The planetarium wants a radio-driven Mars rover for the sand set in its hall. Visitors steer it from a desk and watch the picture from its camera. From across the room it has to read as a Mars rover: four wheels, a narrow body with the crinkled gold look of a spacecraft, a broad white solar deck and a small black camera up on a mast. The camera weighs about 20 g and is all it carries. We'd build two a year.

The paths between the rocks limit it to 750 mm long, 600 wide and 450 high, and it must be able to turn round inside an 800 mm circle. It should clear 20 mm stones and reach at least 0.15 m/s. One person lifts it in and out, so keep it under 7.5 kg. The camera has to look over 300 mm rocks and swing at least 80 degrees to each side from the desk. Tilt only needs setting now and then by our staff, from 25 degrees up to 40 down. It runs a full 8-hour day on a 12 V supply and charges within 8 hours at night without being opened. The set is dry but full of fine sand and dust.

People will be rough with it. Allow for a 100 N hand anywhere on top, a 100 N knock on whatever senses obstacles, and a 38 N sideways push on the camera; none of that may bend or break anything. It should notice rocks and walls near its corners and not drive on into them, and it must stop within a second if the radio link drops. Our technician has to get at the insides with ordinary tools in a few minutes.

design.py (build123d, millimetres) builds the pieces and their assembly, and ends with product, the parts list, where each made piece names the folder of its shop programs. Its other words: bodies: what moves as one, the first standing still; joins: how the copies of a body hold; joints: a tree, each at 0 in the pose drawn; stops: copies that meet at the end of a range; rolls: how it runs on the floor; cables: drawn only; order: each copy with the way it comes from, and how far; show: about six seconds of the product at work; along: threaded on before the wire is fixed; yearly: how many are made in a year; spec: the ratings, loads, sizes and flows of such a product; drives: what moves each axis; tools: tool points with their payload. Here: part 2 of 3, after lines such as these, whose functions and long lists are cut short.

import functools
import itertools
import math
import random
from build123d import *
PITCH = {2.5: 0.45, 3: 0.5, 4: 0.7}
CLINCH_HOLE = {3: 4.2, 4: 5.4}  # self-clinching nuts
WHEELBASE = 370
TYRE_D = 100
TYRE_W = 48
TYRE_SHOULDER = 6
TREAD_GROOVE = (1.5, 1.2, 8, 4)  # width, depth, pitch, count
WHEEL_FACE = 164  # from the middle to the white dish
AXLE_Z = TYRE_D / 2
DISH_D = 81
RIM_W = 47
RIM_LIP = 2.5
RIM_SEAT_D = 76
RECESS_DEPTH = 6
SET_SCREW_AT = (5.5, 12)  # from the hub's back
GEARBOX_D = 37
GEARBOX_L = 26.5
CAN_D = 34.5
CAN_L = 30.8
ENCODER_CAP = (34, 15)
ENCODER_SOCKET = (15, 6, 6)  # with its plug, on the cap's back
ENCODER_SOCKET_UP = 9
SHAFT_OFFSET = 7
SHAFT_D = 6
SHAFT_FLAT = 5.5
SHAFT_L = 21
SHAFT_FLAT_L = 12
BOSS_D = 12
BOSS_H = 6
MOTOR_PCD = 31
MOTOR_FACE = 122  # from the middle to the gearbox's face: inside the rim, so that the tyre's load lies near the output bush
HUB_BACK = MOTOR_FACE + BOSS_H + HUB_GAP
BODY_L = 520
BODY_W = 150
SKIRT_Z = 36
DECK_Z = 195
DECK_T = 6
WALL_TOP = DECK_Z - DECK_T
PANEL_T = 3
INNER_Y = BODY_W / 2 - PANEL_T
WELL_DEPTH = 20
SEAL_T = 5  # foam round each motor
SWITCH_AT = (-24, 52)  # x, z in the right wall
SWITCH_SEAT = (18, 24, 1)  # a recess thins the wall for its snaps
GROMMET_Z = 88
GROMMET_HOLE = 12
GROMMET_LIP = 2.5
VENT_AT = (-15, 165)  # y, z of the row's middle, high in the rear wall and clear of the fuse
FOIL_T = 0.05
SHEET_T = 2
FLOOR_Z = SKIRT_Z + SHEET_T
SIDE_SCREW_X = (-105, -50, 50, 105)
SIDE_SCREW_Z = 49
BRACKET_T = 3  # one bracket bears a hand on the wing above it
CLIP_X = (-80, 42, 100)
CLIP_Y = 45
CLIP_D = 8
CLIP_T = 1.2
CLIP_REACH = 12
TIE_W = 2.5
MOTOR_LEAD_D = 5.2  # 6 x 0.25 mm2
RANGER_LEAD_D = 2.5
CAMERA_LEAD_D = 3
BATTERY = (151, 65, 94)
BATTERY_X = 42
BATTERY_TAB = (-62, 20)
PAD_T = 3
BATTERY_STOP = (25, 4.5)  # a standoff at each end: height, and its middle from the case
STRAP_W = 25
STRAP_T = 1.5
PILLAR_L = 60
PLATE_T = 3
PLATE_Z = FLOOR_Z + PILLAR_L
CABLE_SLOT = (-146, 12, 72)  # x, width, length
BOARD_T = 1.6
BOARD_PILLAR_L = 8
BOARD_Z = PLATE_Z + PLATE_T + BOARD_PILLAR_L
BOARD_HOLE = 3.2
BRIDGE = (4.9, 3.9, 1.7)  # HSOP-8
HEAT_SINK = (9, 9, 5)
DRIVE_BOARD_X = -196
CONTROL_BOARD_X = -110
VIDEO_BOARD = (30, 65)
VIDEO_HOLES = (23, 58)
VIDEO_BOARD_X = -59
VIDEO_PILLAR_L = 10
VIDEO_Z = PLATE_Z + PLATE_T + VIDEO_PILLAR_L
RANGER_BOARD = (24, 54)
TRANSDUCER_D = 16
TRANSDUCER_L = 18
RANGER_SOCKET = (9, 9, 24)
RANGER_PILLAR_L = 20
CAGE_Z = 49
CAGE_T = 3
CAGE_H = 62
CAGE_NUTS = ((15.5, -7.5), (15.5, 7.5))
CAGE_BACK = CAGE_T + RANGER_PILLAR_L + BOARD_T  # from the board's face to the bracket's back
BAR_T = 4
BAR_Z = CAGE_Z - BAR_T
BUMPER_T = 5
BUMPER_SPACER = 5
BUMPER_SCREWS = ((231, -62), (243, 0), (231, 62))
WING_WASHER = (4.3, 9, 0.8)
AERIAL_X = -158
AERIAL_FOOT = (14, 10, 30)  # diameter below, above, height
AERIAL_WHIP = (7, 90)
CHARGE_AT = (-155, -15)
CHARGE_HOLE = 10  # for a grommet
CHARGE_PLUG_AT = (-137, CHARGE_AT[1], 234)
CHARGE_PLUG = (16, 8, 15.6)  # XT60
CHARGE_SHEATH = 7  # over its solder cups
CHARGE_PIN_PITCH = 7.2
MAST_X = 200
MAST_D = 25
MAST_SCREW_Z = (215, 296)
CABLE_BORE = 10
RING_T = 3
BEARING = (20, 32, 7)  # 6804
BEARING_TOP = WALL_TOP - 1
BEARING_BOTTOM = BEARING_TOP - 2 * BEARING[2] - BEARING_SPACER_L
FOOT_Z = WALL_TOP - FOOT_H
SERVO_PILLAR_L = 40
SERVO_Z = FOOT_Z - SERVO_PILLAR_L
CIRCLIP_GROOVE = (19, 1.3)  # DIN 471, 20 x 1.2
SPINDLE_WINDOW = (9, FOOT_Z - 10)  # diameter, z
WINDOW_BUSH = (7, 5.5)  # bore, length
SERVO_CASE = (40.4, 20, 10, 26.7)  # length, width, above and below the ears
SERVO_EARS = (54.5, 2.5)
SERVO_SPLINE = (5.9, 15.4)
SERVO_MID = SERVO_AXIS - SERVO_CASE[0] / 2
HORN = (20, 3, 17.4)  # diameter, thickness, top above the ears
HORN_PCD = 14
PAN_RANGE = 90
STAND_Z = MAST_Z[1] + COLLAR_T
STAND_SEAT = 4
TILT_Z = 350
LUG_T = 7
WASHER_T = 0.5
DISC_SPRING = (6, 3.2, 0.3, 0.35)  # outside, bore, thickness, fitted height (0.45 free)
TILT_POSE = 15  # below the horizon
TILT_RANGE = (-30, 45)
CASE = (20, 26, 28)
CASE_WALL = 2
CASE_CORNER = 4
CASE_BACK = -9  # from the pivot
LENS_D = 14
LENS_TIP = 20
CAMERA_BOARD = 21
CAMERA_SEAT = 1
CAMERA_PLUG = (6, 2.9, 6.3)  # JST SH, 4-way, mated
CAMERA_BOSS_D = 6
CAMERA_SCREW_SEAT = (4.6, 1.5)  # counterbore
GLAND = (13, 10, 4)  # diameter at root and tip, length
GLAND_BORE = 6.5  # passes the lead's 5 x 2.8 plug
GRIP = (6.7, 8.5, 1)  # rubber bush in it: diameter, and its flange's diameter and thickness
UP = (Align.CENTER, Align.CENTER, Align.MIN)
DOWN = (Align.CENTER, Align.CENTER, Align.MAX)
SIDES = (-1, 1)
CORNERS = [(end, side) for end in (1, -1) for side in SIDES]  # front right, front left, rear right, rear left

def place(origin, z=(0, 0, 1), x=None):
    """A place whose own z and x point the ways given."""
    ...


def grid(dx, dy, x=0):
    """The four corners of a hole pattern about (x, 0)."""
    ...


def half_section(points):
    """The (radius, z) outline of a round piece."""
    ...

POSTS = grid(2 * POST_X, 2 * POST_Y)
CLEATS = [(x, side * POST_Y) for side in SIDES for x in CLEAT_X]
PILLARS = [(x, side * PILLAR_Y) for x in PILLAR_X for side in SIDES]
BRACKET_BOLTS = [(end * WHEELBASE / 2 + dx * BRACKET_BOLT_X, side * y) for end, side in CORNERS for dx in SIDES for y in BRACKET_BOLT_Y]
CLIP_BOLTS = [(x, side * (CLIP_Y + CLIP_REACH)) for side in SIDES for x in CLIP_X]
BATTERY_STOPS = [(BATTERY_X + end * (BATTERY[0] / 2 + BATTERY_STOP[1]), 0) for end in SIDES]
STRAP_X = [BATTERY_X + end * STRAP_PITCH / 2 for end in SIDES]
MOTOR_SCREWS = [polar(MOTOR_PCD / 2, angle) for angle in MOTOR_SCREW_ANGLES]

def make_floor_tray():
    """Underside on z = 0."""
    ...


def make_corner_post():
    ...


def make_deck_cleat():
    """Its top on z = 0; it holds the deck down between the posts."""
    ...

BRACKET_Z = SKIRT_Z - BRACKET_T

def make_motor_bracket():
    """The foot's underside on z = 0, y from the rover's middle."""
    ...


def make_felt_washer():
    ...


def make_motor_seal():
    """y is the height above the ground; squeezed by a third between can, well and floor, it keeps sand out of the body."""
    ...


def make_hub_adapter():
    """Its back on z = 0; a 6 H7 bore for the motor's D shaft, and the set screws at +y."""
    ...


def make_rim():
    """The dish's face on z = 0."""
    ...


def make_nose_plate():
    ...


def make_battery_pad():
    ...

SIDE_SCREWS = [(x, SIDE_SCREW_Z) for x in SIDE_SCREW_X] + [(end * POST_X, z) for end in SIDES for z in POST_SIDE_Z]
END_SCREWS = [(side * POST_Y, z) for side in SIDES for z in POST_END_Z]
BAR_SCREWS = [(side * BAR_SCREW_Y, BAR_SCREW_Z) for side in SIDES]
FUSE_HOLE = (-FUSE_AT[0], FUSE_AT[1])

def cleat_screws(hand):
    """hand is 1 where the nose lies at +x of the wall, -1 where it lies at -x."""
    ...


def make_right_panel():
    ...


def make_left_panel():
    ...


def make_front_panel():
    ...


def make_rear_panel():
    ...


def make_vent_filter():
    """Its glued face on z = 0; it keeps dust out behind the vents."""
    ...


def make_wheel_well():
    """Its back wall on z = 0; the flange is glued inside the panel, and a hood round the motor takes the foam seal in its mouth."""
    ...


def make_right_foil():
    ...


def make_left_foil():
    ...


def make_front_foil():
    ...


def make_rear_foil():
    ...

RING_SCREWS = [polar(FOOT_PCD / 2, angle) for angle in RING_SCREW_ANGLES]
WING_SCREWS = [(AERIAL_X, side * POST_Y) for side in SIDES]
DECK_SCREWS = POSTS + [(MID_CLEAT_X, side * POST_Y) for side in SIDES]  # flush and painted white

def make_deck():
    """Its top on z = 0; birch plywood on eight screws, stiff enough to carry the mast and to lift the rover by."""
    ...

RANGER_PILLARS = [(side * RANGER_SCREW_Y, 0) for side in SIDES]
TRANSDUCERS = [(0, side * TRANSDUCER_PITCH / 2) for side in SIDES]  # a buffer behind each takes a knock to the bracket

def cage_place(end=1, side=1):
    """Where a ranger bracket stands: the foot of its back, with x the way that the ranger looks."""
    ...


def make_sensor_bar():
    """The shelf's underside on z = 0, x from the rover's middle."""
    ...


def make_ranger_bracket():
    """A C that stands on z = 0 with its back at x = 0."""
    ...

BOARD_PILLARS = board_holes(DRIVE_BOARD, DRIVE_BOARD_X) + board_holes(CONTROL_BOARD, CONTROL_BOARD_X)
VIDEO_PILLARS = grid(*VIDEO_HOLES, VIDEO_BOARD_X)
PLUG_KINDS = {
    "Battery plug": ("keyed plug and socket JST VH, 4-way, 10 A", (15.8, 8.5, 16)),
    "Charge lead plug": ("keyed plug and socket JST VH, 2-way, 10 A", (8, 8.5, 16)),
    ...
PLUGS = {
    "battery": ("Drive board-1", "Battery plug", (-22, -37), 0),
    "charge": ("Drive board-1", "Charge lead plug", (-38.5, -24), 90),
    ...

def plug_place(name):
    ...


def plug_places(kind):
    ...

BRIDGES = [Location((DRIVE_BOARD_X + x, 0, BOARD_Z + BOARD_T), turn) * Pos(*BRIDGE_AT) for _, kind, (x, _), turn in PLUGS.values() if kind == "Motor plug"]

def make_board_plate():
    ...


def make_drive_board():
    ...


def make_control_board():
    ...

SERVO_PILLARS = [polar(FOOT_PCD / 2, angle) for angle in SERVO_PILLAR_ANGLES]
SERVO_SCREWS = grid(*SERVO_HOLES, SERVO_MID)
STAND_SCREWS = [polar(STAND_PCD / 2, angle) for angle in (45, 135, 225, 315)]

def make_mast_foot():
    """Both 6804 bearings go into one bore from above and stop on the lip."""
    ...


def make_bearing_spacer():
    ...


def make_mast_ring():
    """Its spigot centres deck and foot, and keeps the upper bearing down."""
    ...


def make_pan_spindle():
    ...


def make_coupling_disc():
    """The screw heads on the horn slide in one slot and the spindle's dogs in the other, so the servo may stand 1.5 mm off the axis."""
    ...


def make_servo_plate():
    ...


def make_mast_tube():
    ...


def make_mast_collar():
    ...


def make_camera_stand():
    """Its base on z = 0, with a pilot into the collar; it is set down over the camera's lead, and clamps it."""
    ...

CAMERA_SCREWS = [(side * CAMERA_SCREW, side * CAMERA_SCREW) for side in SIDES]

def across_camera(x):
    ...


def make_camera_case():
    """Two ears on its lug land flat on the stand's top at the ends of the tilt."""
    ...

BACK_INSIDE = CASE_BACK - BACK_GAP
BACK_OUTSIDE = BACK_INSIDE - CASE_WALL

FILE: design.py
def make_camera_back():
    """Its two bosses press the camera's board onto the seat in the case."""
    with BuildPart() as back:
        with BuildSketch(across_camera(BACK_INSIDE)):
            RectangleRounded(*CASE[1:], CASE_CORNER)
        extrude(amount=-CASE_WALL)
        with BuildSketch(across_camera(BACK_INSIDE)):
            with Locations(*CAMERA_SCREWS):
                Circle(CAMERA_BOSS_D / 2)
        extrude(amount=CAMERA_SEAT - BOARD_T - BACK_INSIDE)
        with Locations(across_camera(BACK_OUTSIDE).location):
            Cone(GLAND[1] / 2, GLAND[0] / 2, GLAND[2], align=DOWN)
        with Locations(across_camera(BACK_INSIDE).location):
            Hole(GLAND_BORE / 2, CASE[0])
            Hole(GRIP[1] / 2 + 0.2, GRIP[2])
            with Locations(*CAMERA_SCREWS):
                Hole(2.5 / 2, CASE[0])
        with BuildSketch(across_camera(BACK_OUTSIDE)):
            with Locations(*CAMERA_SCREWS):
                Circle(CAMERA_SCREW_SEAT[0] / 2)
        extrude(amount=CAMERA_SCREW_SEAT[1], mode=Mode.SUBTRACT)
    return back.part


# ======== Bought units


def make_gearmotor():
    """The gearbox's face on z = 0, its middle at -y."""
    end = -GEARBOX_L - CAN_L
    with BuildPart() as motor:
        with Locations((0, -SHAFT_OFFSET, 0)):
            Cylinder(GEARBOX_D / 2, 3, align=DOWN)
            Cylinder(GEARBOX_D / 2 - 0.3, GEARBOX_L, align=DOWN)
            with Locations((0, 0, 1 - GEARBOX_L)):
                Cylinder(GEARBOX_D / 2, 1, align=DOWN)
            with Locations((0, 0, -GEARBOX_L)):
                Cylinder(CAN_D / 2, CAN_L, align=DOWN)
            with PolarLocations(MOTOR_PCD / 2, 6):
                Hole(3 / 2, 3.6)
        Cylinder(BOSS_D / 2, BOSS_H, align=UP)
        Cylinder(SHAFT_D / 2 + 0.03, 2 * BOSS_H, mode=Mode.SUBTRACT)
        with Locations((0, -SHAFT_OFFSET, end)):
            Cylinder(ENCODER_CAP[0] / 2, ENCODER_CAP[1], align=DOWN)
        fillet(motor.edges().filter_by(GeomType.CIRCLE).group_by(Axis.Z)[0], 1.5)
        with Locations((0, -SHAFT_OFFSET - ENCODER_SOCKET_UP, end - ENCODER_CAP[1])):
            Box(*ENCODER_SOCKET, align=DOWN)  # keyed, for six wires
    return motor.part


def make_gearmotor_shaft():
    with BuildPart() as shaft:
        with Locations((0, 0, 0.1 - BOSS_H)):
            Cylinder(SHAFT_D / 2, SHAFT_L + BOSS_H - 0.1, align=UP)
        chamfer(shaft.edges().group_by(Axis.Z)[-1], 0.5)
        with Locations((0, SHAFT_FLAT - SHAFT_D / 2, SHAFT_L - SHAFT_FLAT_L)):
            Box(SHAFT_D, SHAFT_D, SHAFT_FLAT_L, align=(Align.CENTER, Align.MIN, Align.MIN), mode=Mode.SUBTRACT)
    return shaft.part


def make_tyre():
    """On the rim's axes."""
    # A rubber skin on a foam core, drawn as one solid
    width, depth, pitch, count = TREAD_GROOVE
    with BuildPart() as tyre:
        with BuildSketch(Plane.XZ) as section:
            with Locations((DISH_D / 2, -RIM_W / 2)):
                Rectangle((TYRE_D - DISH_D) / 2, TYRE_W, align=(Align.MIN, Align.CENTER))
            fillet(section.vertices().group_by(Axis.X)[-1], TYRE_SHOULDER)
            chamfer(section.vertices().group_by(Axis.X)[0], 1)
            with Locations((RIM_SEAT_D / 2, -RIM_W / 2)):
                Rectangle((DISH_D - RIM_SEAT_D) / 2, RIM_W - 2 * RIM_LIP, align=(Align.MIN, Align.CENTER))
            with Locations((TYRE_D / 2, -RIM_W / 2)):
                with GridLocations(0, pitch, 1, count):
                    Rectangle(2 * depth, width, mode=Mode.SUBTRACT)
        revolve(axis=Axis.Z)
    return tyre.part


def make_battery():
    with BuildPart() as battery:
        Box(*BATTERY, align=UP)
        fillet(battery.edges().filter_by(Axis.Z), 3)
        with BuildSketch(Plane.XY.offset(BATTERY[2] - 12)):
            Rectangle(*BATTERY[:2])
            RectangleRounded(BATTERY[0] - 1, BATTERY[1] - 1, 3, mode=Mode.SUBTRACT)
        extrude(amount=0.8, mode=Mode.SUBTRACT)  # seam of the lid
        with Locations(*[(BATTERY_TAB[0], side * BATTERY_TAB[1], BATTERY[2]) for side in SIDES]):
            Box(0.8, 6.3, 7, align=UP)
    return battery.part


def make_battery_strap():
    """Round the battery and under the floor, whose underside is z = 0."""
    height = SHEET_T + PAD_T + BATTERY[2]
    with BuildPart() as strap:
        with BuildSketch(Plane.YZ):
            with Locations((0, height / 2)):
                RectangleRounded(BATTERY[1] + 2 * STRAP_T, height + 2 * STRAP_T, STRAP_T)
                Rectangle(BATTERY[1], height, mode=Mode.SUBTRACT)
            with Locations((0, height + STRAP_T)):
                Rectangle(BATTERY[1] - 15, STRAP_T, align=(Align.CENTER, Align.MIN))  # hook-and-loop lap
        extrude(amount=STRAP_W / 2, both=True)
    return strap.part


def make_servo_case():
    """The ears' underside on z = 0, the output on the z axis."""
    length, width, above, below = SERVO_CASE
    with BuildPart() as case:
        with Locations((SERVO_MID, 0, -below)):
            Box(length, width, above + below, align=UP)
        fillet(case.edges().filter_by(Axis.Z), 1)
        with BuildSketch():
            with Locations((SERVO_MID, 0)):
                RectangleRounded(SERVO_EARS[0], width, 1.6)
            with Locations(*SERVO_SCREWS):
                Circle(4.4 / 2, mode=Mode.SUBTRACT)
        extrude(amount=SERVO_EARS[1])
        with Locations((0, 0, above)):
            Cylinder(6.5, 1.6, align=UP)
            with Locations((-8, 0)):
                Cylinder(5, 1.6, align=UP)
        with Locations((0, 0, above + 1.6)):
            Hole(SERVO_SPLINE[0] / 2 + 0.05, 2)
    return case.part


def make_servo_output():
    """The splined output with its round metal horn and the horn's screw."""
    d, t, top = HORN
    with BuildPart() as output:
        with Locations((0, 0, top)):
            Cylinder(SERVO_SPLINE[0] / 2, top - SERVO_CASE[2] + 0.3, align=DOWN)
            Cylinder(4.5, t + 2, align=DOWN)
            Cylinder(d / 2, t, align=DOWN)
            Cylinder(2.7, 1.5, align=UP)
            with PolarLocations(HORN_PCD / 2, 4):
                Hole(3 / 2, t)
    return output.part


def make_bearing_ring(inner):
    bore, outside, width = BEARING
    with BuildPart() as ring:
        if inner:
            Cylinder(23.8 / 2, width, align=UP)
            Hole(bore / 2)
        else:
            shield = 28.2 / 2
            revolve(half_section([(shield, 0), (outside / 2, 0), (outside / 2, width), (shield, width),
                                  (shield, width - 0.3), (12, width - 0.3), (12, 0.3), (shield, 0.3)]), Axis.Z)
    return ring.part


def make_circlip():
    inner = CIRCLIP_GROOVE[0] / 2
    with BuildPart() as ring:
        with BuildSketch():
            with Locations((0, 0.5)):
                Circle(inner + 2.1)
            with Locations((0, -0.6 * inner)):
                Rectangle(11.6, inner + 4, align=(Align.CENTER, Align.MAX))
            Circle(inner + 4, mode=Mode.INTERSECT)
            Circle(inner, mode=Mode.SUBTRACT)
            Rectangle(3.6, 2 * inner, align=(Align.CENTER, Align.MAX), mode=Mode.SUBTRACT)
            with Locations((-3.8, -10.9), (3.8, -10.9)):
                Circle(1, mode=Mode.SUBTRACT)
        extrude(amount=1.2)
    return ring.part


def make_camera_module():
    with BuildPart() as camera:
        with BuildSketch(across_camera(CAMERA_SEAT)):
            RectangleRounded(CAMERA_BOARD, CAMERA_BOARD, 2)
            with Locations(*CAMERA_SCREWS):
                Circle(2.3 / 2, mode=Mode.SUBTRACT)
        extrude(amount=-BOARD_T)
        with Locations(across_camera(CAMERA_SEAT - BOARD_T).location):
            Box(*CAMERA_PLUG, align=DOWN)
        with Locations(across_camera(CAMERA_SEAT).location):
            Cylinder(LENS_D / 2, CASE_BACK + CASE[0] + 1 - CAMERA_SEAT, align=UP)  # holder
            Cylinder(12 / 2, LENS_TIP - CAMERA_SEAT, align=UP)  # M12 barrel
        with Locations(across_camera(LENS_TIP).location):
            Cylinder(LENS_D / 2 + 0.2, 5, align=DOWN)  # focusing ring
            Hole(5, 1.5)
    return camera.part


def make_camera_lens():
    with BuildPart() as lens:
        with Locations(across_camera(LENS_TIP - 1.5).location):
            Cone(5, 3, 1.2, align=UP)
    return lens.part


def make_aerial():
    below, above, height = AERIAL_FOOT
    whip, top = AERIAL_WHIP
    with BuildPart() as aerial:
        revolve(half_section([(0, -10), (3, -10), (3, 0), (below / 2, 0), (below / 2, 6), (above / 2, height),
                              (whip / 2, height + 5), (whip / 2 - 0.5, top), (0, top)]), Axis.Z)
        fillet(aerial.edges().group_by(Axis.Z)[-1], 2)
    return aerial.part


def make_ranger_board():
    """Its face on z = 0, y upward."""
    with BuildPart() as board:
        with BuildSketch():
            RectangleRounded(*RANGER_BOARD, 1.5)
            with Locations(*RANGER_PILLARS):
                Circle(BOARD_HOLE / 2, mode=Mode.SUBTRACT)
        extrude(amount=-BOARD_T)
    return board.part


def make_ranger_transducer():
    with BuildPart() as can:
        Cylinder(TRANSDUCER_D / 2, TRANSDUCER_L, align=UP)
        chamfer(can.edges().group_by(Axis.Z)[-1], 0.6)
        with Locations((0, 0, TRANSDUCER_L)):
            Hole(TRANSDUCER_D / 2 - 1.8, 3)  # down to the mesh
    return can.part


def make_ranger_socket():
    with BuildPart() as socket:
        with Locations((0, 0, -BOARD_T)):
            Box(RANGER_SOCKET[0], RANGER_SOCKET[2], RANGER_SOCKET[1], align=DOWN)
    return socket.part


def make_video_board():
    with BuildPart() as board:
        with BuildSketch():
            RectangleRounded(*VIDEO_BOARD, 3)
            with Locations(*grid(*VIDEO_HOLES)):
                Circle(2.75 / 2, mode=Mode.SUBTRACT)
        extrude(amount=BOARD_T)
        with Locations((0, 0, BOARD_T)):
            Box(14, 14, 1.5, align=UP)  # processor
            with Locations((0, 17)):
                Box(12, 12, 2, align=UP)  # radio under its shield
            with Locations((-11.5, -9), (11.5, -9)):
                Box(5.5, 12, 7, align=UP)  # keyed sockets: control board, camera
            with Locations((0, 28)):
                Cylinder(1.5, 2.5, align=UP)  # aerial socket
    return board.part


@functools.cache
def make_plug(kind):
    length, width, height = PLUG_KINDS[kind][1]
    with BuildPart() as plug:
        Box(length, width, 0.7 * height, align=UP)  # socket
        Box(length - 1.6, width - 1.6, height, align=UP)  # plug
        with Locations((0, -width / 2, 0.2 * height)):
            Box(3, 1.6, 0.5 * height, align=UP, mode=Mode.SUBTRACT)  # keyway
    return plug.part


def make_bridge():
    with BuildPart() as chip:
        Box(*BRIDGE, align=UP)
        with GridLocations(1.27, 0, 4, 1):
            Box(0.42, 6, 0.25, align=UP)  # leads
    return chip.part


def make_heat_sink():
    with BuildPart() as sink:
        Box(*HEAT_SINK, align=UP)
        with Locations((0, 0, 1.2)):
            with GridLocations(2, 0, 4, 1):
                Box(1.2, *HEAT_SINK[1:], align=UP, mode=Mode.SUBTRACT)
    return sink.part


def make_switch_housing():
    """The rim's underside on z = 0; the rocker tips along x."""
    with BuildPart() as housing:
        Box(21, 15, 2, align=UP)
        fillet(housing.edges().filter_by(Axis.Z), 1)
        chamfer(housing.faces().sort_by(Axis.Z)[-1].edges(), 0.5)
        Box(18.9, 12.7, 12.5, align=DOWN)
        with BuildSketch(Plane.XZ):
            Polygon((9.4, -1.2), (10.15, -3.2), (9.4, -8), align=None)  # snap wedges
            mirror(about=Plane.YZ)
        extrude(amount=2.9, both=True)
        with Locations((0, 0, -4.6)):
            Box(16.9, 11.3, 10, align=UP, mode=Mode.SUBTRACT)
        with Locations(place((0, 0, 1), (0, 1, 0))):
            Cylinder(0.65, 12.2, mode=Mode.SUBTRACT)
        with Locations((0, 0, -12.5), (7, 0, -12.5)):
            Box(0.8, 4.8, 7.5, align=DOWN)
    return housing.part


def make_switch_rocker():
    """About its pivot."""
    with BuildPart() as rocker:
        with BuildSketch(Plane.XZ):
            Circle(8.3)
            Polygon((0, 1.3), (-8.3, 2.8), (-8.3, -2), (8.3, -2), (8.3, 2.8), align=None, mode=Mode.INTERSECT)
        extrude(amount=5.5, both=True)
        Cylinder(0.6, 12.1, rotation=(90, 0, 0))
    return rocker.part


def make_fuse_holder():
    """Its flange on z = 0, an M12 neck below."""
    with BuildPart() as holder:
        revolve(half_section([(0, -28), (5, -28), (5, -12), (6, -12), (6, 0), (7.5, 0), (7.5, 3), (6, 3), (6, 10), (5, 11), (0, 11)]), Axis.Z)
        with Locations((0, 0, 11)):
            Box(1.2, 9, 3, mode=Mode.SUBTRACT)  # coin slot in the cap
        with Locations((-3, 0, -28), (3, 0, -28)):
            Box(0.5, 4.8, 7, align=DOWN)
    return holder.part


def make_charge_plug():
    """Its back on x = 0, with a sheath over the solder cups behind it; the chamfered edge keys it."""
    length, width, height = CHARGE_PLUG
    contacts = [(0, side * CHARGE_PIN_PITCH / 2) for side in SIDES]
    with BuildPart() as plug:
        with BuildSketch(Plane.YZ) as section:
            Rectangle(width, height)
            chamfer(section.vertices().group_by(Axis.Y)[0], 2.5)
            with Locations(*contacts):
                Circle(3.5 / 2, mode=Mode.SUBTRACT)
        extrude(amount=length)
        with Locations((length / 2, 0, 0)):
            with GridLocations(0, width, 1, 2):
                Box(length - 6, 0.8, height - 8, mode=Mode.SUBTRACT)  # finger grips
        with BuildSketch(Plane.YZ.offset(4)):
            SlotOverall(height - 2, width - 1.6, rotation=90)
        extrude(amount=-4 - CHARGE_SHEATH)
    return plug.part


def make_disc_spring():
    outside, bore, t, height = DISC_SPRING
    with BuildPart() as spring:
        revolve(half_section([(outside / 2, 0), (outside / 2, t), (bore / 2, height), (bore / 2, height - t)]), Axis.Z)
    return spring.part


def make_grommet(hole, panel):
    """A push-in grommet: its flange on z = 0, and a tapered lip behind the panel."""
    r, bore = hole / 2, hole / 2 - 2
    with BuildPart() as grommet:
        revolve(half_section([(bore, 2), (r + 1.4, 2), (r + 2, 1.4), (r + 2, 0), (r, 0), (r, -panel), (r + 0.8, -panel), (r + 0.8, -panel - 0.5),
                              (r - 0.4, -panel - GROMMET_LIP), (bore, -panel - GROMMET_LIP)]), Axis.Z)
    return grommet.part


def make_lead_grip():
    """Its flange below z = 0; it is laid round the lead by its slit, which the gland's bore squeezes shut."""
    with BuildPart() as grip:
        Cylinder(GRIP[0] / 2, CASE_WALL + GLAND[2], align=DOWN)
        Cylinder(GRIP[1] / 2, GRIP[2], align=DOWN)
        Hole(CAMERA_LEAD_D / 2)
    return grip.part


@functools.cache
def make_cable_tie(bundle):
    """Drawn tight round z; it lies behind a hole and takes the pull on the lead."""
    with BuildPart() as tie:
        Cylinder(bundle / 2 + 1, TIE_W)
        with Locations((bundle / 2, 0)):
            Box(3.6, 5, 4.7, align=(Align.MIN, Align.CENTER, Align.CENTER))
        Hole(bundle / 2)
    return tie.part


def make_cable_clip():
    """The cable runs along y above x = 0; the screw is at +x."""
    middle = CLIP_D / 2 + CLIP_T
    with BuildPart() as clip:
        with BuildSketch(Plane.XZ):
            Rectangle(CLIP_REACH + 5, 2 * CLIP_T, align=Align.MIN)
            with Locations((0, middle)):
                Circle(middle)
                Circle(CLIP_D / 2, mode=Mode.SUBTRACT)
        extrude(amount=5, both=True)
        fillet(clip.edges().filter_by(Axis.Z).group_by(Axis.X)[-1], 4)
        with Locations((CLIP_REACH, 0)):
            Hole(4.4 / 2)
    return clip.part


# ======== Standard parts

KEY = {2.5: 1.5, 3: 2, 4: 2.5}  # hexagon sockets of button and countersunk heads


def screw(size, length, head, key=None, top=None):
    """A shank below z = 0 under the (radius, z) outline of its head."""
    r, top = size / 2, max(z for _, z in head) if top is None else top
    with BuildPart() as part:
        revolve(half_section([(0, -length), (r - 0.12 * size, -length), (r, 0.12 * size - length), *head, (0, top)]), Axis.Z)
        with BuildSketch(Plane.XY.offset(top)):
            RegularPolygon((key or KEY[size]) / 2, 6, major_radius=False)
        extrude(amount=-0.35 * size, mode=Mode.SUBTRACT)
    return part.part


@functools.cache
def make_button_screw(size, length):
    r, k = 0.95 * size, 0.55 * size
    return screw(size, length, [(size / 2, 0), (r, 0), (r, 0.15 * k), (0.91 * r, 0.4 * k), (0.7 * r, 0.75 * k), (0.42 * r, k)])


@functools.cache
def make_cap_screw(size, length):
    r, key = {3: (2.75, 2.5), 4: (3.5, 3)}[size]
    return screw(size, length, [(size / 2, 0), (r, 0), (r, 0.9 * size), (0.91 * r, size)], key)


@functools.cache
def make_sunk_screw(size, length):
    return screw(size, length, [(size / 2, -0.62 * size), (1.12 * size, 0)])


def make_set_screw(size, length):
    return screw(size, length, [(size / 2, 0)], key=size / 2)


def make_tapping_screw(size, length):
    with BuildPart() as part:
        revolve(half_section([(0, -length), (0.2, -length), (size / 2, 0.8 * size - length), (size / 2, 0), (2.1, 0), (2.1, 1), (1.4, 1.8), (0, 1.8)]), Axis.Z)
        with Locations((0, 0, 1.8)):
            Box(2.2, 0.5, 2, mode=Mode.SUBTRACT)
            Box(0.5, 2.2, 2, mode=Mode.SUBTRACT)
    return part.part


def make_nut(size, across, height, collar=0.0):
    """A lock nut has a collar above."""
    with BuildPart() as nut:
        with BuildSketch():
            RegularPolygon(across / 2, 6, major_radius=False)
        extrude(amount=height)
        if collar:
            Cylinder(0.47 * across, height + collar, align=UP)
        Hole(size / 2)
    return nut.part


@functools.cache
def make_pillar(size, across, length, tapped=None, stud=0):
    """A hexagon standoff on z = 0, tapped from both ends, or with a stud below."""
    with BuildPart() as standoff:
        Cylinder(0.59 * across, length, align=UP)
        chamfer(standoff.edges().filter_by(GeomType.CIRCLE), 0.08 * across)
        with BuildSketch():
            RegularPolygon(across / 2, 6, major_radius=False, rotation=30)
        extrude(amount=length, mode=Mode.INTERSECT)
        with Locations(*[(0, 0, z) for z in ((length,) if stud else (0, length))]):
            Hole(size / 2, tapped or length / 2)
        if stud:
            Cylinder(size / 2, stud, align=DOWN)
    return standoff.part


@functools.cache
def make_washer(bore, outside, thickness):
    with BuildPart() as washer:
        Cylinder(outside / 2, thickness, align=UP)
        Hole(bore / 2)
    return washer.part


@functools.cache
def make_clinch_nut(size):
    d, height = {3: (6.3, 1.5), 4: (7.9, 2)}[size]
    with BuildPart() as nut:
        Cylinder(d / 2, height, align=UP)
        Cylinder(CLINCH_HOLE[size] / 2, 0.9, align=DOWN)
        Hole(size / 2)
    return nut.part


# ======== Places in the rover

AXLES = [place((end * WHEELBASE / 2, 0, AXLE_Z), (0, side, 0), (side, 0, 0)) for end, side in CORNERS]  # z outward, y downward
SIDE_WALLS = [place((0, side * BODY_W / 2, 0), (0, side, 0), (-side, 0, 0)) for side in SIDES]  # right, left
END_WALLS = [place((end * BODY_L / 2, 0, 0), (end, 0, 0), (0, end, 0)) for end in (1, -1)]  # front, rear
WELLS = [place((end * WHEELBASE / 2, side * (INNER_Y - WELL_DEPTH), 0), (0, side, 0), (-side, 0, 0)) for end, side in CORNERS]
CAGES = [cage_place(end, side) for end, side in CORNERS]
RANGERS = [cage * place((CAGE_BACK, 0, CAGE_H / 2), (1, 0, 0)) for cage in CAGES]
MAST = Pos(MAST_X, 0, 0)
CAMERA = Location((MAST_X, 0, TILT_Z), (0, TILT_POSE, 0))
PIVOT = place((MAST_X, 0, TILT_Z), (0, 1, 0))
SWITCH = SIDE_WALLS[0] * Location((*SWITCH_AT, -SWITCH_SEAT[2]), 90)
FUSE = END_WALLS[1] * Pos(*FUSE_HOLE, FOIL_T)
BEARING_Z = (BEARING_BOTTOM, BEARING_TOP - BEARING[2])
OVER = Rot(180, 0, 0)

if __name__ == "__main__":
    post, bracket, felt, hub, rim, well = make_corner_post(), make_motor_bracket(), make_felt_washer(), make_hub_adapter(), make_rim(), make_wheel_well()
    motor, shaft, tyre, strap, clip = make_gearmotor(), make_gearmotor_shaft(), make_tyre(), make_battery_strap(), make_cable_clip()
    grommet, seal = make_grommet(GROMMET_HOLE, PANEL_T), make_motor_seal()
    bar, cage, ranger, transducer, ranger_socket = make_sensor_bar(), make_ranger_bracket(), make_ranger_board(), make_ranger_transducer(), make_ranger_socket()
    inner_ring, outer_ring, set_screw, tapping_screw = make_bearing_ring(True), make_bearing_ring(False), make_set_screw(4, 6), make_tapping_screw(2.2, 16)
    lock_nut_3, lock_nut_4, cleat = make_nut(3, 5.5, 2.4, collar=1.6), make_nut(4, 7, 3.2, collar=1.8), make_deck_cleat()
    assembly = Compound(children=[
        Pos(Z=SKIRT_Z) * make_floor_tray(),  # Floor tray-1
        *[wall_ * Pos(x, SIDE_SCREW_Z, -PANEL_T - SHEET_T) * OVER * make_clinch_nut(3) for wall_ in SIDE_WALLS for x in SIDE_SCREW_X],  # Clinch nut M3
        *[wall_ * Pos(*spot, -PANEL_T - SHEET_T) * OVER * make_clinch_nut(3) for wall_ in END_WALLS for spot in BAR_SCREWS],  # Clinch nut M3
        *[Pos(*spot, FLOOR_Z) * make_clinch_nut(4) for spot in [*BUMPER_SCREWS, *BRACKET_BOLTS]],  # Clinch nut M4
        *[Pos(*spot, FLOOR_Z) * post for spot in POSTS],  # Corner post
        *[Pos(*spot, SKIRT_Z) * OVER * make_button_screw(4, 10) for spot in POSTS + PILLARS + BATTERY_STOPS],  # Floor screw
        *[Location((end * WHEELBASE / 2, 0, BRACKET_Z), 90 - 90 * side) * bracket for end, side in CORNERS],  # Motor bracket
        *[axle * Pos(Z=MOTOR_FACE) * motor for axle in AXLES],  # Gearmotor
        *[axle * Pos(Z=MOTOR_FACE) * shaft for axle in AXLES],  # Gearmotor shaft
        *[axle * Pos(x, -up - SHAFT_OFFSET, MOTOR_FACE + BRACKET_T) * make_button_screw(3, 6) for axle in AXLES for x, up in MOTOR_SCREWS],  # Motor screw
        *[well_ * Pos(Z=WELL_DEPTH - SEAL_T) * seal for well_ in WELLS],  # Motor seal
        *[Pos(*spot, BRACKET_Z) * OVER * make_button_screw(4, 8) for spot in BRACKET_BOLTS],  # Bracket screw
        *[axle * Pos(Z=MOTOR_FACE + BRACKET_T) * felt for axle in AXLES],  # Felt washer
        *[axle * Pos(Z=HUB_BACK) * hub for axle in AXLES],  # Hub adapter
        *[axle * place((0, SHAFT_FLAT - SHAFT_D / 2 + 6, HUB_BACK + z), (0, 1, 0)) * set_screw for axle in AXLES for z in SET_SCREW_AT],  # Set screw
        *[axle * Pos(Z=WHEEL_FACE) * rim for axle in AXLES],  # Rim
        *[axle * Pos(Z=WHEEL_FACE) * tyre for axle in AXLES],  # Tyre
        *[axle * Pos(Z=WHEEL_FACE - RECESS_DEPTH) * make_washer(4.3, 12, 1) for axle in AXLES],  # Wheel washer
        *[axle * Pos(Z=WHEEL_FACE - RECESS_DEPTH + 1) * make_cap_screw(4, 14) for axle in AXLES],  # Wheel screw
        *[place((x, side * CLIP_Y, FLOOR_Z), x=(0, side, 0)) * clip for side in SIDES for x in CLIP_X],  # Cable clip
        *[Pos(*spot, SKIRT_Z) * OVER * make_button_screw(4, 10) for spot in CLIP_BOLTS],  # Clip screw
        *[Pos(*spot, FLOOR_Z + 2 * CLIP_T) * lock_nut_4 for spot in CLIP_BOLTS],  # Clip nut
        *[Pos(*spot, FLOOR_Z) * make_pillar(4, 7, BATTERY_STOP[0], tapped=10) for spot in BATTERY_STOPS],  # Battery stop
        Pos(BATTERY_X, 0, FLOOR_Z) * make_battery_pad(),  # Battery pad-1
        Pos(BATTERY_X, 0, FLOOR_Z + PAD_T) * make_battery(),  # Battery-1
        *[Pos(x, 0, SKIRT_Z) * strap for x in STRAP_X],  # Battery strap
        *[Pos(*spot, FLOOR_Z) * make_pillar(4, 7, PILLAR_L, tapped=10) for spot in PILLARS],  # Plate pillar
        Pos(Z=PLATE_Z) * make_board_plate(),  # Board plate-1
        *[Pos(*spot, PLATE_Z + PLATE_T) * make_button_screw(4, 10) for spot in PILLARS],  # Plate screw
        *[Pos(*spot, PLATE_Z + PLATE_T) * make_pillar(3, 5.5, BOARD_PILLAR_L) for spot in BOARD_PILLARS],  # Board pillar
        *[Pos(*spot, PLATE_Z) * OVER * make_button_screw(3, 6) for spot in BOARD_PILLARS],  # Pillar screw
        Pos(DRIVE_BOARD_X, 0, BOARD_Z) * make_drive_board(),  # Drive board-1
        Pos(CONTROL_BOARD_X, 0, BOARD_Z) * make_control_board(),  # Control board-1
        *[spot * make_bridge() for spot in BRIDGES],  # Motor driver
        *[spot * Pos(Z=BRIDGE[2]) * make_heat_sink() for spot in BRIDGES],  # Heat sink
        *[spot * make_plug("Battery plug") for spot in plug_places("Battery plug")],  # Battery plug
        *[spot * make_plug("Charge lead plug") for spot in plug_places("Charge lead plug")],  # Charge lead plug
        *[spot * make_plug("Motor plug") for spot in plug_places("Motor plug")],  # Motor plug
        *[spot * make_plug("Link plug") for spot in plug_places("Link plug")],  # Link plug
        *[spot * make_plug("Signal plug") for spot in plug_places("Signal plug")],  # Signal plug
        *[spot * make_plug("Video plug") for spot in plug_places("Video plug")],  # Video plug
        *[Pos(*spot, BOARD_Z + BOARD_T) * make_button_screw(3, 5) for spot in BOARD_PILLARS],  # Board screw
        *[Pos(*spot, PLATE_Z + PLATE_T) * make_pillar(2.5, 5, VIDEO_PILLAR_L) for spot in VIDEO_PILLARS],  # Video pillar
        Pos(VIDEO_BOARD_X, 0, VIDEO_Z) * make_video_board(),  # Video board-1
        *[Pos(*spot, z) * turn * make_button_screw(2.5, 6) for z, turn in ((PLATE_Z, OVER), (VIDEO_Z + BOARD_T, Rot())) for spot in VIDEO_PILLARS],  # Video screw
        SIDE_WALLS[0] * make_right_panel(),  # Right panel-1
        SIDE_WALLS[1] * make_left_panel(),  # Left panel-1
        END_WALLS[0] * make_front_panel(),  # Front panel-1
        END_WALLS[1] * make_rear_panel(),  # Rear panel-1
        END_WALLS[1] * Pos(-VENT_AT[0], VENT_AT[1], -PANEL_T) * make_vent_filter(),  # Vent filter-1
        *[well_ * well for well_ in WELLS],  # Wheel well
        *[wall_ * Pos(*spot, -0.04) * make_sunk_screw(3, 8) for wall_ in SIDE_WALLS for spot in SIDE_SCREWS],  # Side screw
        *[Pos(*spot, WALL_TOP) * cleat for spot in CLEATS],  # Deck cleat
        *[wall_ * Pos(*spot, -0.04) * make_sunk_screw(3, 8) for wall_, side in zip(SIDE_WALLS, SIDES) for spot in cleat_screws(-side)],  # Cleat screw
        *[wall_ * Pos(*spot, -0.04) * make_sunk_screw(3, 8) for wall_ in END_WALLS for spot in END_SCREWS],  # End screw
        SIDE_WALLS[0] * make_right_foil(),  # Right foil-1
        SIDE_WALLS[1] * make_left_foil(),  # Left foil-1
        END_WALLS[0] * make_front_foil(),  # Front foil-1
        END_WALLS[1] * make_rear_foil(),  # Rear foil-1
        *[wall_ * Pos(0, GROMMET_Z) * grommet for wall_ in END_WALLS],  # Grommet
        *[wall_ * Pos(0, GROMMET_Z, -PANEL_T - GROMMET_LIP - TIE_W) * make_cable_tie(5.7) for wall_ in END_WALLS],  # Ranger lead tie
        SWITCH * make_switch_housing(),  # Main switch-1
        SWITCH * Location((0, 0, 1), (0, 10, 0)) * make_switch_rocker(),  # Main switch rocker-1
        FUSE * make_fuse_holder(),  # Fuse holder-1
        FUSE * Pos(Z=-FOIL_T - PANEL_T) * OVER * make_nut(12, 14, 4.3),  # Panel nut-1
        *[Location((0, 0, BAR_Z), turn) * bar for turn in (0, 180)],  # Sensor bar
        *[wall_ * Pos(*spot, BAR_T) * make_button_screw(3, 12) for wall_ in END_WALLS for spot in BAR_SCREWS],  # Bar screw
        *[spot * cage for spot in CAGES],  # Ranger bracket
        *[spot * Pos(*nut, CAGE_T) * make_clinch_nut(3) for spot in CAGES for nut in CAGE_NUTS],  # Ranger clinch nut
        *[spot * Pos(*nut, -BAR_T) * OVER * make_button_screw(3, 10) for spot in CAGES for nut in CAGE_NUTS],  # Ranger bracket screw
        *[spot * Pos(*at, CAGE_T - CAGE_BACK) * make_pillar(3, 5.5, RANGER_PILLAR_L) for spot in RANGERS for at in RANGER_PILLARS],  # Ranger pillar
        *[spot * Location((*at, CAGE_T - CAGE_BACK), 90) * make_pillar(3, 5.5, RANGER_PILLAR_L, tapped=8) for spot in RANGERS for at in TRANSDUCERS],  # Ranger buffer
        *[spot * ranger for spot in RANGERS],  # Ranger board
        *[spot * Pos(*at) * transducer for spot in RANGERS for at in TRANSDUCERS],  # Ranger transducer
        *[spot * ranger_socket for spot in RANGERS],  # Ranger socket
        *[spot * Pos(*at, -CAGE_BACK) * OVER * make_button_screw(3, 8) for spot in RANGERS for at in RANGER_PILLARS + TRANSDUCERS],  # Ranger back screw
        *[spot * Pos(*at) * make_button_screw(3, 6) for spot in RANGERS for at in RANGER_PILLARS],  # Ranger screw
        Pos(Z=SKIRT_Z - BUMPER_SPACER - BUMPER_T) * make_nose_plate(),  # Nose plate-1

        *[Pos(*spot, SKIRT_Z - BUMPER_SPACER) * make_washer(4.3, 8, BUMPER_SPACER) for spot in BUMPER_SCREWS],  # Nose spacer
        *[Pos(*spot, SKIRT_Z - BUMPER_SPACER - BUMPER_T) * OVER * make_button_screw(4, 16) for spot in BUMPER_SCREWS],  # Nose screw
        Pos(Z=DECK_Z) * make_deck(),  # Deck-1
        *[Pos(*spot, DECK_Z - 0.07) * make_sunk_screw(4, 16) for spot in DECK_SCREWS],  # Deck screw
        *[Pos(*spot, DECK_Z) * make_washer(*WING_WASHER) for spot in WING_SCREWS],  # Wing washer
        *[Pos(*spot, DECK_Z + WING_WASHER[2]) * make_button_screw(4, 16) for spot in WING_SCREWS],  # Wing screw
        Pos(*CHARGE_PLUG_AT) * make_charge_plug(),  # Charge plug-1
        Pos(*CHARGE_AT, DECK_Z) * make_grommet(CHARGE_HOLE, DECK_T),  # Deck grommet-1
        Location((*CHARGE_AT, WALL_TOP - GROMMET_LIP - TIE_W), -90) * make_cable_tie(5.4),  # Charge lead tie-1
        Pos(AERIAL_X, 0, DECK_Z) * make_aerial(),  # Aerial-1
        Pos(AERIAL_X, 0, WALL_TOP) * OVER * make_nut(6, 10, 3),  # Aerial nut-1
        MAST * make_mast_foot(),  # Mast foot-1
        *[MAST * Pos(Z=z) * outer_ring for z in BEARING_Z],  # Bearing outer ring
        *[MAST * Pos(Z=z) * inner_ring for z in BEARING_Z],  # Bearing inner ring
        MAST * Pos(Z=BEARING_BOTTOM + BEARING[2]) * make_bearing_spacer(),  # Bearing spacer-1
        MAST * make_mast_ring(),  # Mast ring-1
        *[MAST * Pos(*spot, DECK_Z + RING_T - 0.04) * make_sunk_screw(3, 16) for spot in RING_SCREWS],  # Ring screw
        MAST * make_pan_spindle(),  # Pan spindle-1
        MAST * place((-CABLE_BORE / 2, 0, SPINDLE_WINDOW[1]), (-1, 0, 0)) * make_washer(WINDOW_BUSH[0], SPINDLE_WINDOW[0] - 0.1, WINDOW_BUSH[1]),  # Cable bush-1
        MAST * Pos(Z=BEARING_BOTTOM - 1.2) * make_circlip(),  # Circlip-1
        *[MAST * Pos(*spot, FOOT_Z) * OVER * make_pillar(3, 5.5, SERVO_PILLAR_L, stud=6, tapped=8) for spot in SERVO_PILLARS],  # Servo pillar
        MAST * Pos(Z=SERVO_Z - SHEET_T) * make_servo_plate(),  # Servo plate-1
        *[MAST * Pos(*spot, SERVO_Z - SHEET_T) * OVER * make_button_screw(3, 6) for spot in SERVO_PILLARS],  # Servo plate screw
        MAST * Pos(Z=SERVO_Z) * make_servo_case(),  # Pan servo-1
        MAST * Pos(Z=SERVO_Z) * make_servo_output(),  # Pan servo output-1
        *[MAST * Pos(*spot, SERVO_Z + SERVO_EARS[1]) * make_washer(3.2, 7, WASHER_T) for spot in SERVO_SCREWS],  # Servo washer
        *[MAST * Pos(*spot, SERVO_Z + SERVO_EARS[1] + WASHER_T) * make_button_screw(3, 10) for spot in SERVO_SCREWS],  # Servo screw
        *[MAST * Pos(*spot, SERVO_Z - SHEET_T) * OVER * lock_nut_3 for spot in SERVO_SCREWS],  # Servo nut
        *[MAST * Pos(0, side * HORN_PCD / 2, SERVO_Z + HORN[2]) * make_cap_screw(3, 4) for side in SIDES],  # Drive screw
        MAST * Pos(Z=SERVO_Z + HORN[2]) * make_coupling_disc(),  # Coupling disc-1
        MAST * make_mast_tube(),  # Mast tube-1
        MAST * make_mast_collar(),  # Mast collar-1
        *[MAST * place((0, side * MAST_D / 2, MAST_SCREW_Z[0]), (0, side, 0)) * make_button_screw(3, 6) for side in SIDES],  # Mast screw
        *[MAST * place((0, side * MAST_D / 2, MAST_SCREW_Z[1]), (0, side, 0)) * make_button_screw(3, 8) for side in SIDES],  # Collar screw
        MAST * Pos(Z=STAND_Z) * make_camera_stand(),  # Camera stand-1
        *[MAST * Pos(*spot, STAND_Z + STAND_SEAT) * make_cap_screw(3, 10) for spot in STAND_SCREWS],  # Stand screw
        PIVOT * Pos(Z=-LUG_T) * OVER * make_button_screw(3, 20),  # Tilt screw-1
        PIVOT * Pos(Z=LUG_T) * make_washer(3.2, 7, WASHER_T),  # Tilt washer-1
        PIVOT * Pos(Z=LUG_T + WASHER_T) * make_disc_spring(),  # Tilt disc spring-1
        PIVOT * Pos(Z=LUG_T + WASHER_T + DISC_SPRING[3]) * lock_nut_3,  # Tilt nut-1
        CAMERA * make_camera_case(),  # Camera case-1
        CAMERA * make_camera_module(),  # Camera module-1
        CAMERA * make_camera_lens(),  # Camera lens-1
        CAMERA * make_camera_back(),  # Camera back-1
        CAMERA * across_camera(BACK_INSIDE).location * make_lead_grip(),  # Lead grip-1
        *[CAMERA * across_camera(BACK_OUTSIDE + CAMERA_SCREW_SEAT[1]).location * Pos(*spot) * OVER * tapping_screw for spot in CAMERA_SCREWS],  # Camera screw
    ])


# ======== The product


def copies(name, first, last=None):
    return [f"{name}-{k}" for k in range(first, (last or first) + 1)]


def share(name, k, each):
    """The copies that belong to the k-th unit, counted from 1."""
    return copies(name, (k - 1) * each + 1, k * each)


def put(names, way, travel):
    return {"put": [names] if isinstance(names, str) else names, "from": list(way), "travel": travel}


def made(name, material, finish, **more):
    return {name: {"folder": name.lower().replace(" ", "_"), "material": material, "finish": finish, **more}}


def unit(name, material, finish, grams, **more):
    return {"bought": name, "material": material, "finish": finish, "grams": grams, **more}


def thread(d, start, end, male=False, pitch=None):
    return {"male": male, "d": d, "pitch": pitch or PITCH[d], "from": list(start), "to": list(end)}


def pillar(size, length, across, grams, depth, material="brass", finish=None):
    return unit(f"hexagon standoff M{size} x {length}, female-female, {across} across flats, {material}", material, finish or material, grams,
                threads=[thread(size, (0, 0, 0), (0, 0, depth)), thread(size, (0, 0, length), (0, 0, length - depth))])


def spot_of(location, x=0, y=0, z=0):
    return [round(v, 2) for v in (location * Pos(x, y, z)).position]


def way_of(location, x=0, y=0, z=0):
    return [round(v, 3) for v in (location * Pos(x, y, z)).position - location.position]


WHEELS = ["front right", "front left", "rear right", "rear left"]
WALLS = ["Right", "Left", "Front", "Rear"]
PLUG_COPIES = [copy for kind in PLUG_KINDS for copy in copies(kind, 1, len(plug_places(kind)))]
GOLD = "gold"  # the film is bought with its tinted aluminium coat; it isn't plated
MOTOR = "gear motor 37D x 73, 12 V, 150:1, 67 rpm, 1 N m, capped encoder"  # its gears bear 2.5 N m briefly
BATTERY_UNIT = "LiFePO4 battery 12.8 V 10 Ah, 151 x 65 x 94, with protection board (BMS) and thermistor"
SERVO = "hobby servo standard 55 g, metal gears, 1 N m, round horn"
RANGER = "ultrasonic ranger module 40 kHz, 5 V 0.1 W"
CAMERA_UNIT = "board camera 640 x 480, M12 lens, 5 V 0.6 W"
ROCKER = "snap-in rocker switch 21 x 15, on-off, 10 A"

pieces = {
    **made("Floor tray", "aluminium 5052-H32", "aluminium"),
    **made("Corner post", "aluminium 6061-T6", "aluminium"),
    **made("Deck cleat", "aluminium 6061-T6", "aluminium"),
    **made("Motor bracket", "mild steel S235", "black paint"),
    **made("Felt washer", "felt", "dark grey felt"),
    **made("Motor seal", "foam", "black foam"),
    **made("Hub adapter", "aluminium 6061-T6", "aluminium"),
    **made("Rim", "ABS", "white plastic"),
    **made("Battery pad", "foam", "black foam"),
    **made("Board plate", "ABS", "grey plastic"),
    **made("Drive board", "FR4", "green plastic"),
    **made("Control board", "FR4", "green plastic"),
    **{name: piece for wall_ in WALLS
       for name, piece in (made(f"{wall_} panel", "ABS", "black plastic") | made(f"{wall_} foil", "PET", GOLD, set=True)).items()},
    **made("Vent filter", "felt", "dark grey felt"),
    **made("Wheel well", "PETG", "black plastic"),
    **made("Sensor bar", "aluminium 5052-H32", "aluminium"),
    **made("Ranger bracket", "aluminium 5052-H32", "aluminium"),
    **made("Nose plate", "HDPE", "black plastic"),
    **made("Deck", "plywood", "white paint"),
    **made("Mast foot", "acetal (POM)", "white plastic"),
    **made("Bearing spacer", "acetal (POM)", "white plastic"),
    **made("Mast ring", "acetal (POM)", "white plastic"),
    **made("Pan spindle", "aluminium 6061-T6", "aluminium"),
    **made("Coupling disc", "acetal (POM)", "white plastic"),
    **made("Servo plate", "aluminium 5052-H32", "aluminium"),
    **made("Mast tube", "aluminium 6063-T6", "black paint"),
    **made("Mast collar", "acetal (POM)", "black plastic"),
    **made("Camera stand", "PA12", "black plastic"),
    **made("Camera case", "PA12", "black plastic"),
    **made("Camera back", "PA12", "black plastic"),
    "Gearmotor": unit(MOTOR, "steel", "zinc steel", 203,
                      threads=[thread(3, (x, -up - SHAFT_OFFSET, 0), (x, -up - SHAFT_OFFSET, -3)) for x, up in MOTOR_SCREWS]),
    "Gearmotor shaft": unit(MOTOR, "steel", "steel", 7),
    "Tyre": unit("model tyre 100 x 48 with foam core, for a 76 mm rim", "rubber", "black rubber", 85),
    "Battery": unit(BATTERY_UNIT, "ABS", "dark grey plastic", 1200),
    "Battery strap": unit("hook-and-loop strap 25 x 400", "fabric", "black fabric", 9),
    "Cable clip": unit("nylon P-clip 8 mm, 10 wide, M4, black", "pa6", "black plastic", 0.8, flexible=True),
    "Grommet": unit("push-in rubber grommet for a 12 mm hole, bore 8, 3 mm panel", "rubber", "black rubber", 0.8),
    "Deck grommet": unit("push-in rubber grommet for a 10 mm hole, bore 6, 6 mm panel", "rubber", "white rubber", 0.8),
    **{name: unit("nylon cable tie, 2.5 wide, tail cut off", "pa66", "black plastic", 0.1) for name in ("Ranger lead tie", "Charge lead tie")},
    "Video board": unit("video and Wi-Fi computer board 65 x 30, 5 V 1.5 W", "FR4", "green plastic", 11),
    "Motor driver": unit("H-bridge chip DRV8871, 45 V 3.6 A", "bakelite", "black plastic", 0.07),
    "Heat sink": unit("stick-on finned heat sink 9 x 9 x 5", "aluminium", "aluminium", 0.65),
    "Main switch": unit(ROCKER, "pa66", "black plastic", 3),
    "Main switch rocker": unit(ROCKER, "pa66", "black plastic", 1),
    "Fuse holder": unit("panel fuse holder M12 with 5 x 20 ceramic fuse, 10 A", "pa66", "black plastic", 7, threads=[thread(12, (0, 0, -12), (0, 0, 0), True, 1)]),
    "Charge plug": unit("keyed charging plug XT60H, female, with insulating sheath, on the end of its lead", "pa66", "yellow plastic", 4.2),
    "Cable bush": unit("rubber cable bush for a 9 mm hole, bore 7", "rubber", "black rubber", 0.2),
    "Lead grip": unit("slit rubber strain-relief bush with flange, for a 6.5 mm hole and a 3 mm lead", "rubber", "black rubber", 0.22),
    "Tilt disc spring": unit("disc spring 6 x 3.2 x 0.3, free height 0.45, 100 N as fitted", "spring steel", "blackened spring steel", 0.05),
    "Panel nut": unit("panel nut M12 x 1, 14 across flats", "brass", "nickel", 2, threads=[thread(12, (0, 0, 0), (0, 0, 4.3), pitch=1)]),
    "Ranger board": unit(RANGER, "FR4", "#a02018 plastic", 4),
    "Ranger transducer": unit(RANGER, "aluminium", "aluminium", 2.5),
    "Ranger socket": unit(RANGER, "pa66", "black plastic", 1.5),
    "Aerial": unit("whip aerial 2.4 GHz, bulkhead stud M6 x 0.75", "ABS", "black plastic", 16, threads=[thread(6, (0, 0, -10), (0, 0, 0), True, 0.75)]),
    "Pan servo": unit(SERVO, "pa6, glass-filled", "black plastic", 53.8),
    "Pan servo output": unit(SERVO, "aluminium", "aluminium", 4,
                             threads=[thread(3, (0, side * HORN_PCD / 2, HORN[2]), (0, side * HORN_PCD / 2, HORN[2] - HORN[1])) for side in SIDES]),
    "Camera module": unit(CAMERA_UNIT, "FR4", "black plastic", 7),
    "Camera lens": unit(CAMERA_UNIT, "glass", "clear", 0.3),
    "Bearing outer ring": {"bought": "BEARING 6804"},
    "Bearing inner ring": {"bought": "BEARING 6804"},
    "Circlip": unit("shaft circlip DIN 471 20 x 1.2, groove 19 x 1.3", "spring steel", "blackened spring steel", 1.3),
    "Plate pillar": pillar(4, PILLAR_L, 7, 6.3, 10, "aluminium"),
    "Battery stop": pillar(4, BATTERY_STOP[0], 7, 2.3, 10, "aluminium"),
    "Board pillar": pillar(3, BOARD_PILLAR_L, 5.5, 1.41, 4),
    "Video pillar": pillar(2.5, VIDEO_PILLAR_L, 5, 1.52, 5),
    "Ranger pillar": pillar(3, RANGER_PILLAR_L, 5.5, 1.1, 10, "aluminium"),
    "Ranger buffer": pillar(3, RANGER_PILLAR_L, 5.5, 0.47, 8, "pa66", "white plastic"),
    "Servo pillar": unit("brass pillar M3 x 40 with a 6 mm stud", "brass", "brass", 8.9,
                         threads=[thread(3, (0, 0, 0), (0, 0, -6), True), thread(3, (0, 0, SERVO_PILLAR_L), (0, 0, SERVO_PILLAR_L - 8))]),
    "Nose spacer": unit("aluminium round spacer M4 x 5, plain, outside 8", "aluminium", "aluminium", 0.5),
    "Wheel washer": unit("large washer ISO 7093 M4, 12 x 1", "steel", "blackened steel", 0.8),
    # Each plug is drawn mated with its socket as one piece
    **{name: unit(title, "pa66", "black plastic" if name == "Link plug" else "white plastic", 1.5) for name, (title, _) in PLUG_KINDS.items()},
    # The screws of motors, brackets, hubs, wheels and servo horn are ordered with a nylon locking patch
    **{name: {"bought": part, "finish": "stainless steel"} for part, names in {
        "CLINCH M3": ["Clinch nut M3", "Ranger clinch nut"], "CLINCH M4": ["Clinch nut M4"],
        "ISO7380 M2.5x6": ["Video screw"], "ISO7380 M3x5": ["Board screw"],
        "ISO7380 M3x6": ["Motor screw", "Pillar screw", "Ranger screw", "Servo plate screw", "Mast screw"], "ISO7380 M3x8": ["Ranger back screw"],
        "ISO7380 M3x10": ["Servo screw", "Ranger bracket screw"], "ISO7380 M3x12": ["Bar screw"], "ISO7380 M4x10": ["Floor screw", "Clip screw", "Plate screw"],
        "ISO7380 M4x8": ["Bracket screw"], "ISO7380 M4x16": ["Nose screw"], "ISO10642 M3x16": ["Ring screw"],
        "ISO4762 M3x4": ["Drive screw"], "ISO4762 M3x10": ["Stand screw"], "ISO4762 M4x14": ["Wheel screw"], "ISO4026 M4x6": ["Set screw"],
        "ISO10511 M3": ["Servo nut", "Tilt nut"], "ISO10511 M4": ["Clip nut"], "ISO4035 M6x0.75": ["Aerial nut"],
        "ISO7089 M3": ["Tilt washer", "Servo washer"], "TAPPING 2.2x16": ["Camera screw"]}.items() for name in names},
    **{name: {"bought": "ISO10642 M3x8", "finish": "brass"} for name in ("Side screw", "End screw", "Cleat screw")},  # to match the foil
    "Deck screw": {"bought": "ISO10642 M4x16", "finish": "white paint"},
    "Wing screw": {"bought": "ISO7380 M4x16"},
    "Wing washer": {"bought": "ISO7089 M4", "finish": "blackened steel"},
    "Collar screw": {"bought": "ISO7380 M3x8"},
    "Tilt screw": {"bought": "ISO7380 M3x20"},
}

bodies = {
    "chassis": ["Floor tray-1"],
    **{f"{name} wheel": [f"{piece}-{k}" for piece in ("Gearmotor shaft", "Hub adapter", "Rim", "Tyre", "Wheel washer", "Wheel screw")] + share("Set screw", k, 2)
       for k, name in enumerate(WHEELS, 1)},
    "mast": ["Pan spindle-1", "Circlip-1", "Pan servo output-1", "Mast tube-1", "Mast collar-1", "Camera stand-1", "Tilt screw-1", "Tilt washer-1", "Tilt disc spring-1",
             "Tilt nut-1", "Cable bush-1", "Coupling disc-1",
             *copies("Bearing inner ring", 1, 2), *copies("Drive screw", 1, 2), *copies("Mast screw", 1, 2), *copies("Collar screw", 1, 2), *copies("Stand screw", 1, 4)],
    "camera": ["Camera case-1", "Camera module-1", "Camera lens-1", "Camera back-1", "Lead grip-1", *copies("Camera screw", 1, 2)],
    "rocker": ["Main switch rocker-1"],
}

joins = [
    *[[nut, "Floor tray-1", "press"] for nut in copies("Clinch nut M3", 1, 12) + copies("Clinch nut M4", 1, 19)],
    *[[nut, f"Ranger bracket-{k}", "press"] for k in range(1, 5) for nut in share("Ranger clinch nut", k, 2)],
    *[join for k in range(1, 5) for join in ([f"Tyre-{k}", f"Rim-{k}", "glue"], [f"Motor seal-{k}", f"Gearmotor-{k}", "glue"])],
    *[[f"Wheel well-{k}", "Right panel-1" if side < 0 else "Left panel-1", "glue"] for k, (_, side) in enumerate(CORNERS, 1)],
    *[[f"{wall_} foil-1", f"{wall_} panel-1", "glue"] for wall_ in WALLS],
    ["Battery pad-1", "Floor tray-1", "glue"], ["Vent filter-1", "Rear panel-1", "glue"],
    *[[strap_, held, "tie"] for strap_ in copies("Battery strap", 1, 2) for held in ("Battery-1", "Floor tray-1")],  # closed by hook and loop
    ["Main switch-1", "Right panel-1", "snap"], ["Grommet-1", "Front panel-1", "snap"], ["Grommet-2", "Rear panel-1", "snap"], ["Deck grommet-1", "Deck-1", "snap"],
    ["Circlip-1", "Pan spindle-1", "snap"], ["Cable bush-1", "Pan spindle-1", "glue"], ["Lead grip-1", "Camera back-1", "press"],
    ["Camera lens-1", "Camera module-1", "glue"],  # held in its barrel as sold
    *[[plug, board, "solder"] for plug, (board, *_) in zip(PLUG_COPIES, PLUGS.values())],  # only the socket is soldered; the plug pulls out
    *[join for k in range(1, 5) for join in ([f"Motor driver-{k}", "Drive board-1", "solder"], [f"Heat sink-{k}", f"Motor driver-{k}", "glue"])],
    ["Tilt nut-1", "Tilt screw-1", "glue"],  # thread locker, once the friction is set
    *[[ring, "Pan spindle-1", "press"] for ring in copies("Bearing inner ring", 1, 2)],
]

joints = [
    *[{"name": f"{name} wheel", "type": "hinge", "on": "chassis", "moves": f"{name} wheel", "at": spot_of(axle, z=MOTOR_FACE), "axis": [0, 1, 0]}
      for name, axle in zip(WHEELS, AXLES)],
    {"name": "pan", "type": "hinge", "on": "chassis", "moves": "mast", "at": [MAST_X, 0, BEARING_TOP], "axis": [0, 0, 1], "range": [-PAN_RANGE, PAN_RANGE]},
    {"name": "tilt", "type": "hinge", "on": "mast", "moves": "camera", "at": [MAST_X, 0, TILT_Z], "axis": [0, 1, 0],
     "range": [angle - TILT_POSE for angle in TILT_RANGE], "holds_by": ["Camera stand-1", "Camera case-1"]},  # the disc spring presses their lugs together
    {"name": "main switch", "type": "hinge", "on": "chassis", "moves": "rocker", "at": spot_of(SWITCH, z=1), "axis": way_of(SWITCH, y=1), "range": [-20, 0],
     "holds_by": ["Main switch rocker-1", "Main switch-1"]},
]


def lead(d, colour, *corners, body="chassis"):
    """A cable along straight runs, each corner rounded as widely as its runs allow, up to five diameters."""
    points = [Vector(corner) for corner in corners]
    runs = [b - a for a, b in zip(points, points[1:])]
    turns = [0, *[math.tan(math.radians(before.get_angle(after)) / 2) for before, after in zip(runs, runs[1:])], 0]
    radii = [0.96 * run.length / (start + end) for run, start, end in zip(runs, turns, turns[1:])]
    through = [(points[0], runs[0])]
    for k, corner in enumerate(points[1:-1]):
        before, after, room = runs[k], runs[k + 1], turns[k + 1] * min(radii[k], radii[k + 1], 5 * d)
        through += [(corner - before.normalized() * room, before), (corner + after.normalized() * room, after)]
    through.append((points[-1], runs[-1]))
    return {"d": d, "finish": f"{colour} plastic", "through": [[body, [round(v, 2) for v in at], [round(v, 3) for v in way.normalized()]] for at, way in through]}


def cores(d, colours, *corners):
    """Single wires side by side along one way."""
    rows = [k - (len(colours) - 1) / 2 for k in range(len(colours))]
    return [lead(d, colour, *[(x + row * d * 0.7, y + row * d, z + row * d * (0 < k < len(corners) - 1)) for k, (x, y, z) in enumerate(corners)])
            for row, colour in zip(rows, colours)]


def into(name, height, along=0):
    """The last two corners of a lead: above its plug, and in it."""
    plug = plug_place(name)
    x, y, z = spot_of(plug, along, 0, PLUG_KINDS[PLUGS[name][1]][1][2])
    return (x, y, height), (x, y, z)


def motor_lead(k):
    """Six cores: the motor's pair and the encoder's four."""
    (end, side), slot = CORNERS[k], CABLE_SLOT[0]
    x, y, z = spot_of(AXLES[k], 0, -SHAFT_OFFSET - ENCODER_SOCKET_UP, MOTOR_FACE - GEARBOX_L - CAN_L - ENCODER_CAP[1] - ENCODER_SOCKET[2])
    if end > 0:
        floor = [(150, side * 24, z - 4), (122, side * CLIP_RUN[0], CLIP_Z), (-108, side * CLIP_RUN[0], CLIP_Z), (slot, side * 21, CLIP_Z + 6), (slot, side * 21, 139)]
    else:
        floor = [(slot, side * 30, z), (slot, side * 30, 149)]
    return lead(MOTOR_LEAD_D, "black", (x, y, z), (x, side * 24, z), *floor, *into(f"{WHEELS[k]} motor", floor[-1][2]))


def ranger_lead(k):
    (end, side), slot = CORNERS[k], CABLE_SLOT[0]
    rise = GROMMET_Z - CAGE_Z
    outside = [spot_of(CAGES[k], CAGE_BACK - 6, -end * side * y, rise) for y in (RANGER_SOCKET[0] / 2, 22)]
    outside += [(end * 274, side * 40, GROMMET_Z), (end * 274, side * 1.6, GROMMET_Z)]
    if end > 0:
        inside = [(238, side * 1.6, GROMMET_Z), (220, side * 8, 56), (155, side * 12, 48), (116, side * CLIP_RUN[1], CLIP_Z), (-98, side * CLIP_RUN[1], CLIP_Z),
                  (slot, side * 14.5, CLIP_Z + 4), (slot, side * 14.5, 140)]
    else:
        inside = [(-235, side * 1.6, GROMMET_Z), (-205, side * 9, GROMMET_Z - 4), (slot, side * 9, GROMMET_Z - 4), (slot, side * 9, 133)]
    return lead(RANGER_LEAD_D, "light grey", *outside, *inside, *into(f"{WHEELS[k]} ranger", inside[-1][2]))
